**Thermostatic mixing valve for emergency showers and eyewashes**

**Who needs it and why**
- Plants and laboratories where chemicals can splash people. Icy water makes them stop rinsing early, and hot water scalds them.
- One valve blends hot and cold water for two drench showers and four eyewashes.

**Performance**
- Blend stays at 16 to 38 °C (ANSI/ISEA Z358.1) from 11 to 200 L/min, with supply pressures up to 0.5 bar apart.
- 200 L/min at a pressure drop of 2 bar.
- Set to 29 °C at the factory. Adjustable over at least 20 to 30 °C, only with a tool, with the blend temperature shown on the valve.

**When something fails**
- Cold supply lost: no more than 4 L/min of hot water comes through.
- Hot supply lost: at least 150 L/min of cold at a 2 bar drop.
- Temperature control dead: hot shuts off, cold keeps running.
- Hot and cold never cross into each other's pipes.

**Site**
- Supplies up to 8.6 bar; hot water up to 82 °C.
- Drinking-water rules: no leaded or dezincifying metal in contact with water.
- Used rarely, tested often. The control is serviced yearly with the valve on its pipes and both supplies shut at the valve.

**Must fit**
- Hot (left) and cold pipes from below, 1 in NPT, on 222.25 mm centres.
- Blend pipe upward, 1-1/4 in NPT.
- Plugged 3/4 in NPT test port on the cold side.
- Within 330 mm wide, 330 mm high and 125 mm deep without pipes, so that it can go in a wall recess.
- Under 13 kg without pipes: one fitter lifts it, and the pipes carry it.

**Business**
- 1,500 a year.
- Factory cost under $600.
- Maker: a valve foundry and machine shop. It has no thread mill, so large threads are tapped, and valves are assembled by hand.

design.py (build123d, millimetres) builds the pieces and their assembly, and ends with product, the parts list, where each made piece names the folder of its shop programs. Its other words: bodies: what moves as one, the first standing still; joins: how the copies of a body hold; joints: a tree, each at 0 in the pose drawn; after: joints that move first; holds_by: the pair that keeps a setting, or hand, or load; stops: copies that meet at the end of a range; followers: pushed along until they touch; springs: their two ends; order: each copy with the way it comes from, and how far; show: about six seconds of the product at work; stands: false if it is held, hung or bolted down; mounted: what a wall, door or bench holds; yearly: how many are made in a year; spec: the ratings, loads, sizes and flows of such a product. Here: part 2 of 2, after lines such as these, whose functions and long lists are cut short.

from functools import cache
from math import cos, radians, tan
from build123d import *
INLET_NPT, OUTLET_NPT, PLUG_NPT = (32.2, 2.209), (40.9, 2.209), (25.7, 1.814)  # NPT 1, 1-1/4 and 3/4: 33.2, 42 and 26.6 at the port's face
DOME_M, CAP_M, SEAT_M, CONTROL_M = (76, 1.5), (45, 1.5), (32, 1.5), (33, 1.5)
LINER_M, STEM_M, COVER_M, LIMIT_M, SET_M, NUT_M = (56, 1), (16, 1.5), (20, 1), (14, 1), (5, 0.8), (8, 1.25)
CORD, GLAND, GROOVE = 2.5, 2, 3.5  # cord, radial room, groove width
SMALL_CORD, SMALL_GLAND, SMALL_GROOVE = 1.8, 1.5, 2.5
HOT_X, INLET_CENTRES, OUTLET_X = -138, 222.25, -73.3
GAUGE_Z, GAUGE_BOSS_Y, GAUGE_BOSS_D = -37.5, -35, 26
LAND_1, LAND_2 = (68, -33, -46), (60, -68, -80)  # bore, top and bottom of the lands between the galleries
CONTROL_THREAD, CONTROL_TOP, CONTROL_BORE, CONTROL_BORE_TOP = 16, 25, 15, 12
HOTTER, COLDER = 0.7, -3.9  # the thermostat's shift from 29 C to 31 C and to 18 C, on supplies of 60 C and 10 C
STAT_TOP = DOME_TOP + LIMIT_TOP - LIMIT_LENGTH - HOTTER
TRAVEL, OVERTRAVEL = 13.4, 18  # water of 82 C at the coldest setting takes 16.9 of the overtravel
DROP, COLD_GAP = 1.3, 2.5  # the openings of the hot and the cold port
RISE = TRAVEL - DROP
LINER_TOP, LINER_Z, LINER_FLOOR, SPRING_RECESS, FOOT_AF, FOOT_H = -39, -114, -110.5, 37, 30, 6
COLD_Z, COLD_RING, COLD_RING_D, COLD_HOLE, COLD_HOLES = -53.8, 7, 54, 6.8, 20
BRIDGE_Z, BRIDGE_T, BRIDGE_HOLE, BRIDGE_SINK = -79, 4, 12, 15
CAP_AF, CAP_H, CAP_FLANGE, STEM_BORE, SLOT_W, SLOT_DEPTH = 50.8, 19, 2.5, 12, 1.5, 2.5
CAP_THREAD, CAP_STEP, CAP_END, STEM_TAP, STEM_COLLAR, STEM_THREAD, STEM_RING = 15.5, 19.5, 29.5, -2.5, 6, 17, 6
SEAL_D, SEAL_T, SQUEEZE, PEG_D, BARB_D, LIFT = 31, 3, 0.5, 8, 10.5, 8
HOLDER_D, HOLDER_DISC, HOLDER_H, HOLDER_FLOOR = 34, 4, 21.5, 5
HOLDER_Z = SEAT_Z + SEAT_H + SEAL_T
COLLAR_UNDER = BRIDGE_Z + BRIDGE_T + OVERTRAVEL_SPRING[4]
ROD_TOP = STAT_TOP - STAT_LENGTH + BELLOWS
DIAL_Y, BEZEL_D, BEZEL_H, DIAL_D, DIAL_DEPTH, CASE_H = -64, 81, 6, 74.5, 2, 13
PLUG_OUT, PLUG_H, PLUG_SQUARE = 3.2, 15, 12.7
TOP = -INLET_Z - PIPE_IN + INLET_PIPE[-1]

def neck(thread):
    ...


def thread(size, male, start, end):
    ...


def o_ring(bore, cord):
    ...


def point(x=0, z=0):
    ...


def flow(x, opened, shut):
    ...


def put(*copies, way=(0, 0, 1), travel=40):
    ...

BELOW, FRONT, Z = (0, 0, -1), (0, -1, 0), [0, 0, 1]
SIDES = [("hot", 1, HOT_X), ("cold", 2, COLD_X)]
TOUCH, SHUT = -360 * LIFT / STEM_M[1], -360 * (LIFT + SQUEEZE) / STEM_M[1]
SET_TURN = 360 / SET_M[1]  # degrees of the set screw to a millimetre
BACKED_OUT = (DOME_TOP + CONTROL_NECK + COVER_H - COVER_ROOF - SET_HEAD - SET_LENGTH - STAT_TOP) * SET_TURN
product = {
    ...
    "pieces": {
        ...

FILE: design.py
        "Plug": {"bought": "square-socket pipe plug NPT 3/4, lead-free dezincification-resistant brass", "material": "brass", "finish": "brass", "grams": 55, "threads": [thread(PLUG_NPT, True, 0, -PLUG_H)]},
        "Dome O-ring": o_ring(neck(DOME_M), CORD),
        "Spigot O-ring": o_ring(LAND_1[0] - 2 * GLAND, CORD),
        "Liner O-ring": o_ring(LAND_2[0] - 2 * GLAND, CORD),

        "Control cap O-ring": o_ring(neck(CONTROL_M), CORD),
        "Thermostat O-ring": o_ring(CONTROL_BORE - 2 * SMALL_GLAND, SMALL_CORD),
        "Cap O-ring": o_ring(neck(CAP_M), CORD),
        "Seat O-ring": o_ring(neck(SEAT_M), CORD),
        "Stem O-ring": o_ring(STEM_BORE - 2 * SMALL_GLAND, SMALL_CORD),
    },
    "bodies": {
        "frame": ["Body-1"], "set screw": ["Set screw-1"], "thermostat": ["Thermostat-1", "Thermostat O-ring-1"],
        "bellows": ["Bellows head-1"], "rod": ["Pushrod-1", "Pushrod nut-1"], "piston": ["Piston-1"], "pointer": ["Pointer-1"],
        **{f"{side} stem": [f"Stop stem-{n}", f"Stem O-ring-{n}"] for side, n, _ in SIDES},
        **{f"{side} poppet": [f"Seal holder-{n}", f"Flat seal-{n}"] for side, n, _ in SIDES},
    },
    "joins": [
        ["Label-1", "Body-1", "glue"],
        ["Liner-1", "Dome-1", "glue"], ["Pushrod nut-1", "Pushrod-1", "glue"],  # screwed tight with threadlocker, and freed with heat for service
        ["Limit screw-1", "Control cap-1", "glue"],  # screwed to 31 C on the flow bench, with a medium threadlocker that a wrench breaks
        *[[copy, "Body-1", "glue"] for copy in ("Inlet nipple-1", "Inlet nipple-2", "Outlet nipple-1", "Plug-1", "Thermometer-1")],  # pipe sealant in the threads
    ],
    "joints": [
        {"name": "setting", "type": "screw", "on": "frame", "moves": "set screw", "at": point(z=STAT_TOP), "axis": Z, "pitch": SET_M[1], "range": [COLDER * SET_TURN, BACKED_OUT]},
        {"name": "shift", "type": "slide", "on": "frame", "moves": "thermostat", "at": point(z=STAT_TOP), "axis": Z, "range": [COLDER, HOTTER]},
        {"name": "stroke", "type": "slide", "on": "thermostat", "moves": "bellows", "at": point(z=ROD_TOP), "axis": Z, "range": [-DROP - OVERTRAVEL, RISE - COLDER], "holds_by": "load"},
        {"name": "push", "type": "slide", "on": "frame", "moves": "rod", "at": point(z=ROD_TOP), "axis": Z, "range": [-DROP - OVERTRAVEL, RISE]},
        {"name": "blend", "type": "slide", "on": "frame", "moves": "piston", "at": point(z=COLD_Z), "axis": Z, "range": [-DROP, RISE]},
        {"name": "reading", "type": "hinge", "on": "frame", "moves": "pointer", "at": [OUTLET_X, DIAL_Y, TOP + GAUGE_Z], "axis": [0, 1, 0], "range": [-135, 135], "holds_by": "load"},
        *[{"name": f"{side} stop", "type": "screw", "on": "frame", "moves": f"{side} stem", "at": point(x), "axis": Z, "pitch": STEM_M[1], "range": [SHUT, 0],
           "after": {f"{side} check": -SQUEEZE}} for side, _, x in SIDES],
        *[{"name": f"{side} check", "type": "slide", "on": "frame", "moves": f"{side} poppet", "at": point(x, HOLDER_Z), "axis": Z, "range": [-SQUEEZE, LIFT], "holds_by": "load"} for side, _, x in SIDES],
    ],
    "followers": [{"joint": "shift", "between": ["Thermostat-1", "Set screw-1"], "toward": 1},
                  {"joint": "push", "between": ["Pushrod-1", "Bellows head-1"], "toward": 1},
                  {"joint": "blend", "between": ["Piston-1", "Pushrod nut-1"], "toward": -1}],
    "stops": [
        {"joint": "blend", "at": RISE, "between": ["Piston-1", "Sleeve-1"]},
        {"joint": "blend", "at": -DROP, "between": ["Piston-1", "Liner-1"]},
        {"joint": "push", "at": -DROP - OVERTRAVEL, "between": ["Pushrod-1", "Piston-1"]},
        {"joint": "shift", "at": HOTTER, "between": ["Thermostat-1", "Limit screw-1"]},
        {"joint": "setting", "at": COLDER * SET_TURN, "between": ["Set screw-1", "Limit screw-1"]},
        {"joint": "setting", "at": BACKED_OUT, "between": ["Set screw-1", "Limit cover-1"]},
        *[{"joint": f"{side} {joint}", "at": end, "between": [f"{a}-{n}", f"{b}-{n}"]} for side, n, _ in SIDES for joint, end, a, b in
          [("stop", 0, "Stop stem", "Check cap"), ("stop", SHUT, "Stop stem", "Seal holder"), ("check", -SQUEEZE, "Seal holder", "Seat"), ("check", LIFT, "Seal holder", "Stop stem")]],
    ],
    "springs": [
        {"copy": "Return spring-1", "from": ["frame", point(z=LINER_FLOOR)], "to": ["piston", point(z=BRIDGE_Z)]},
        {"copy": "Overtravel spring-1", "from": ["piston", point(z=BRIDGE_Z + BRIDGE_T)], "to": ["rod", point(z=COLLAR_UNDER)]},
        *[{"copy": f"Check spring-{n}", "from": [f"{side} poppet", point(x, HOLDER_Z + HOLDER_DISC)], "to": ["frame", point(x, -CAP_STEP)]} for side, n, x in SIDES],
    ],
    "order": [
        put("Body-1"),
        *[step for side, n, _ in SIDES for step in [
            {"group": f"{side} seat", "steps": [put(f"Seat-{n}"), put(f"Seat O-ring-{n}", way=BELOW)]},
            put(f"@{side} seat", travel=100),
            put(f"Strainer-{n}", travel=100),
            {"group": f"{side} stem", "steps": [put(f"Stop stem-{n}"), put(f"Stem O-ring-{n}")]},
            {"group": f"{side} poppet", "steps": [put(f"Seal holder-{n}"), put(f"Flat seal-{n}", way=BELOW)]},
            {"group": f"{side} check", "steps": [put(f"Check cap-{n}"), put(f"Cap O-ring-{n}", way=BELOW), put(f"@{side} stem", way=BELOW, travel=60),
                                                 put(f"Check spring-{n}", way=BELOW), put(f"@{side} poppet", way=BELOW)]},
            put(f"@{side} check", travel=90)]],
        {"group": "piston", "steps": [put("Pushrod-1"), put("Overtravel spring-1", way=BELOW, travel=90), put("Piston-1", way=BELOW, travel=60), put("Pushrod nut-1", way=BELOW, travel=60)]},
        {"group": "liner", "steps": [put("Liner-1"), put("Return spring-1", travel=80), put("@piston", travel=80)]},
        {"group": "centre", "steps": [put("Dome-1"), put("Sleeve-1", way=BELOW, travel=130), put("@liner", way=BELOW, travel=130), put("Dome O-ring-1", way=BELOW, travel=130),
                                      put("Spigot O-ring-1", way=BELOW, travel=90), put("Liner O-ring-1", way=BELOW, travel=50)]},
        put("@centre", travel=130),
        {"group": "thermostat", "steps": [put("Thermostat-1", "Bellows head-1"), put("Thermostat O-ring-1")]},
        put("@thermostat", travel=160),
        {"group": "control", "steps": [put("Control cap-1"), put("Control cap O-ring-1", way=BELOW)]},
        put("@control"), put("Limit screw-1"), put("Set screw-1"), put("Limit cover-1"),
        put("Plug-1", way=(1, 0, 0)), put("Label-1", way=FRONT),
        put("Thermometer-1", "Dial-1", "Pointer-1", way=FRONT, travel=70),
        put("Inlet nipple-1", "Inlet nipple-2", way=BELOW), put("Outlet nipple-1"),
    ],
    "show": [
        {"move": {"hot check": LIFT, "cold check": LIFT, "stroke": RISE / 2, "reading": -70}, "seconds": 1},
        {"move": {"stroke": -DROP, "reading": 45}, "seconds": 1.2},
        {"move": {"stroke": 0, "reading": 0}, "seconds": 0.8},
        {"move": {"setting": -540, "reading": -25}, "seconds": 1},
        {"move": {"hot check": 0, "cold check": 0}, "seconds": 0.5},
        {"move": {"hot stop": TOUCH, "cold stop": TOUCH}, "seconds": 1.3},
        {"move": {"hot stop": SHUT, "cold stop": SHUT, "hot check": -SQUEEZE, "cold check": -SQUEEZE}, "seconds": 0.3},
    ],
    "stands": False,
    "mounted": ["Inlet nipple-1", "Inlet nipple-2", "Outlet nipple-1"],
    "spec": {
        "size": [291, None, None],
        "mates": [["Body-1", "1 NPT"], ["Body-1", "1-1/4 NPT"], ["Body-1", "3/4 NPT"]],
        "loads": [{"in": "Body-1", "bar": 8.6}, {"in": "Dome-1", "bar": 8.6}],
        "flows": [*[flow(x, {f"{side} check": LIFT, "stroke": rise}, {f"{side} check": -SQUEEZE, f"{side} stop": SHUT}) for (side, _, x), rise in zip(SIDES, (COLD_GAP, -DROP))],
                  *[flow(HOT_X, {"hot check": LIFT, "stroke": COLD_GAP}, {"hot check": LIFT, "stroke": end}) for end in (-DROP, RISE)]],  # cold supply lost, and thermostat dead
    },
}
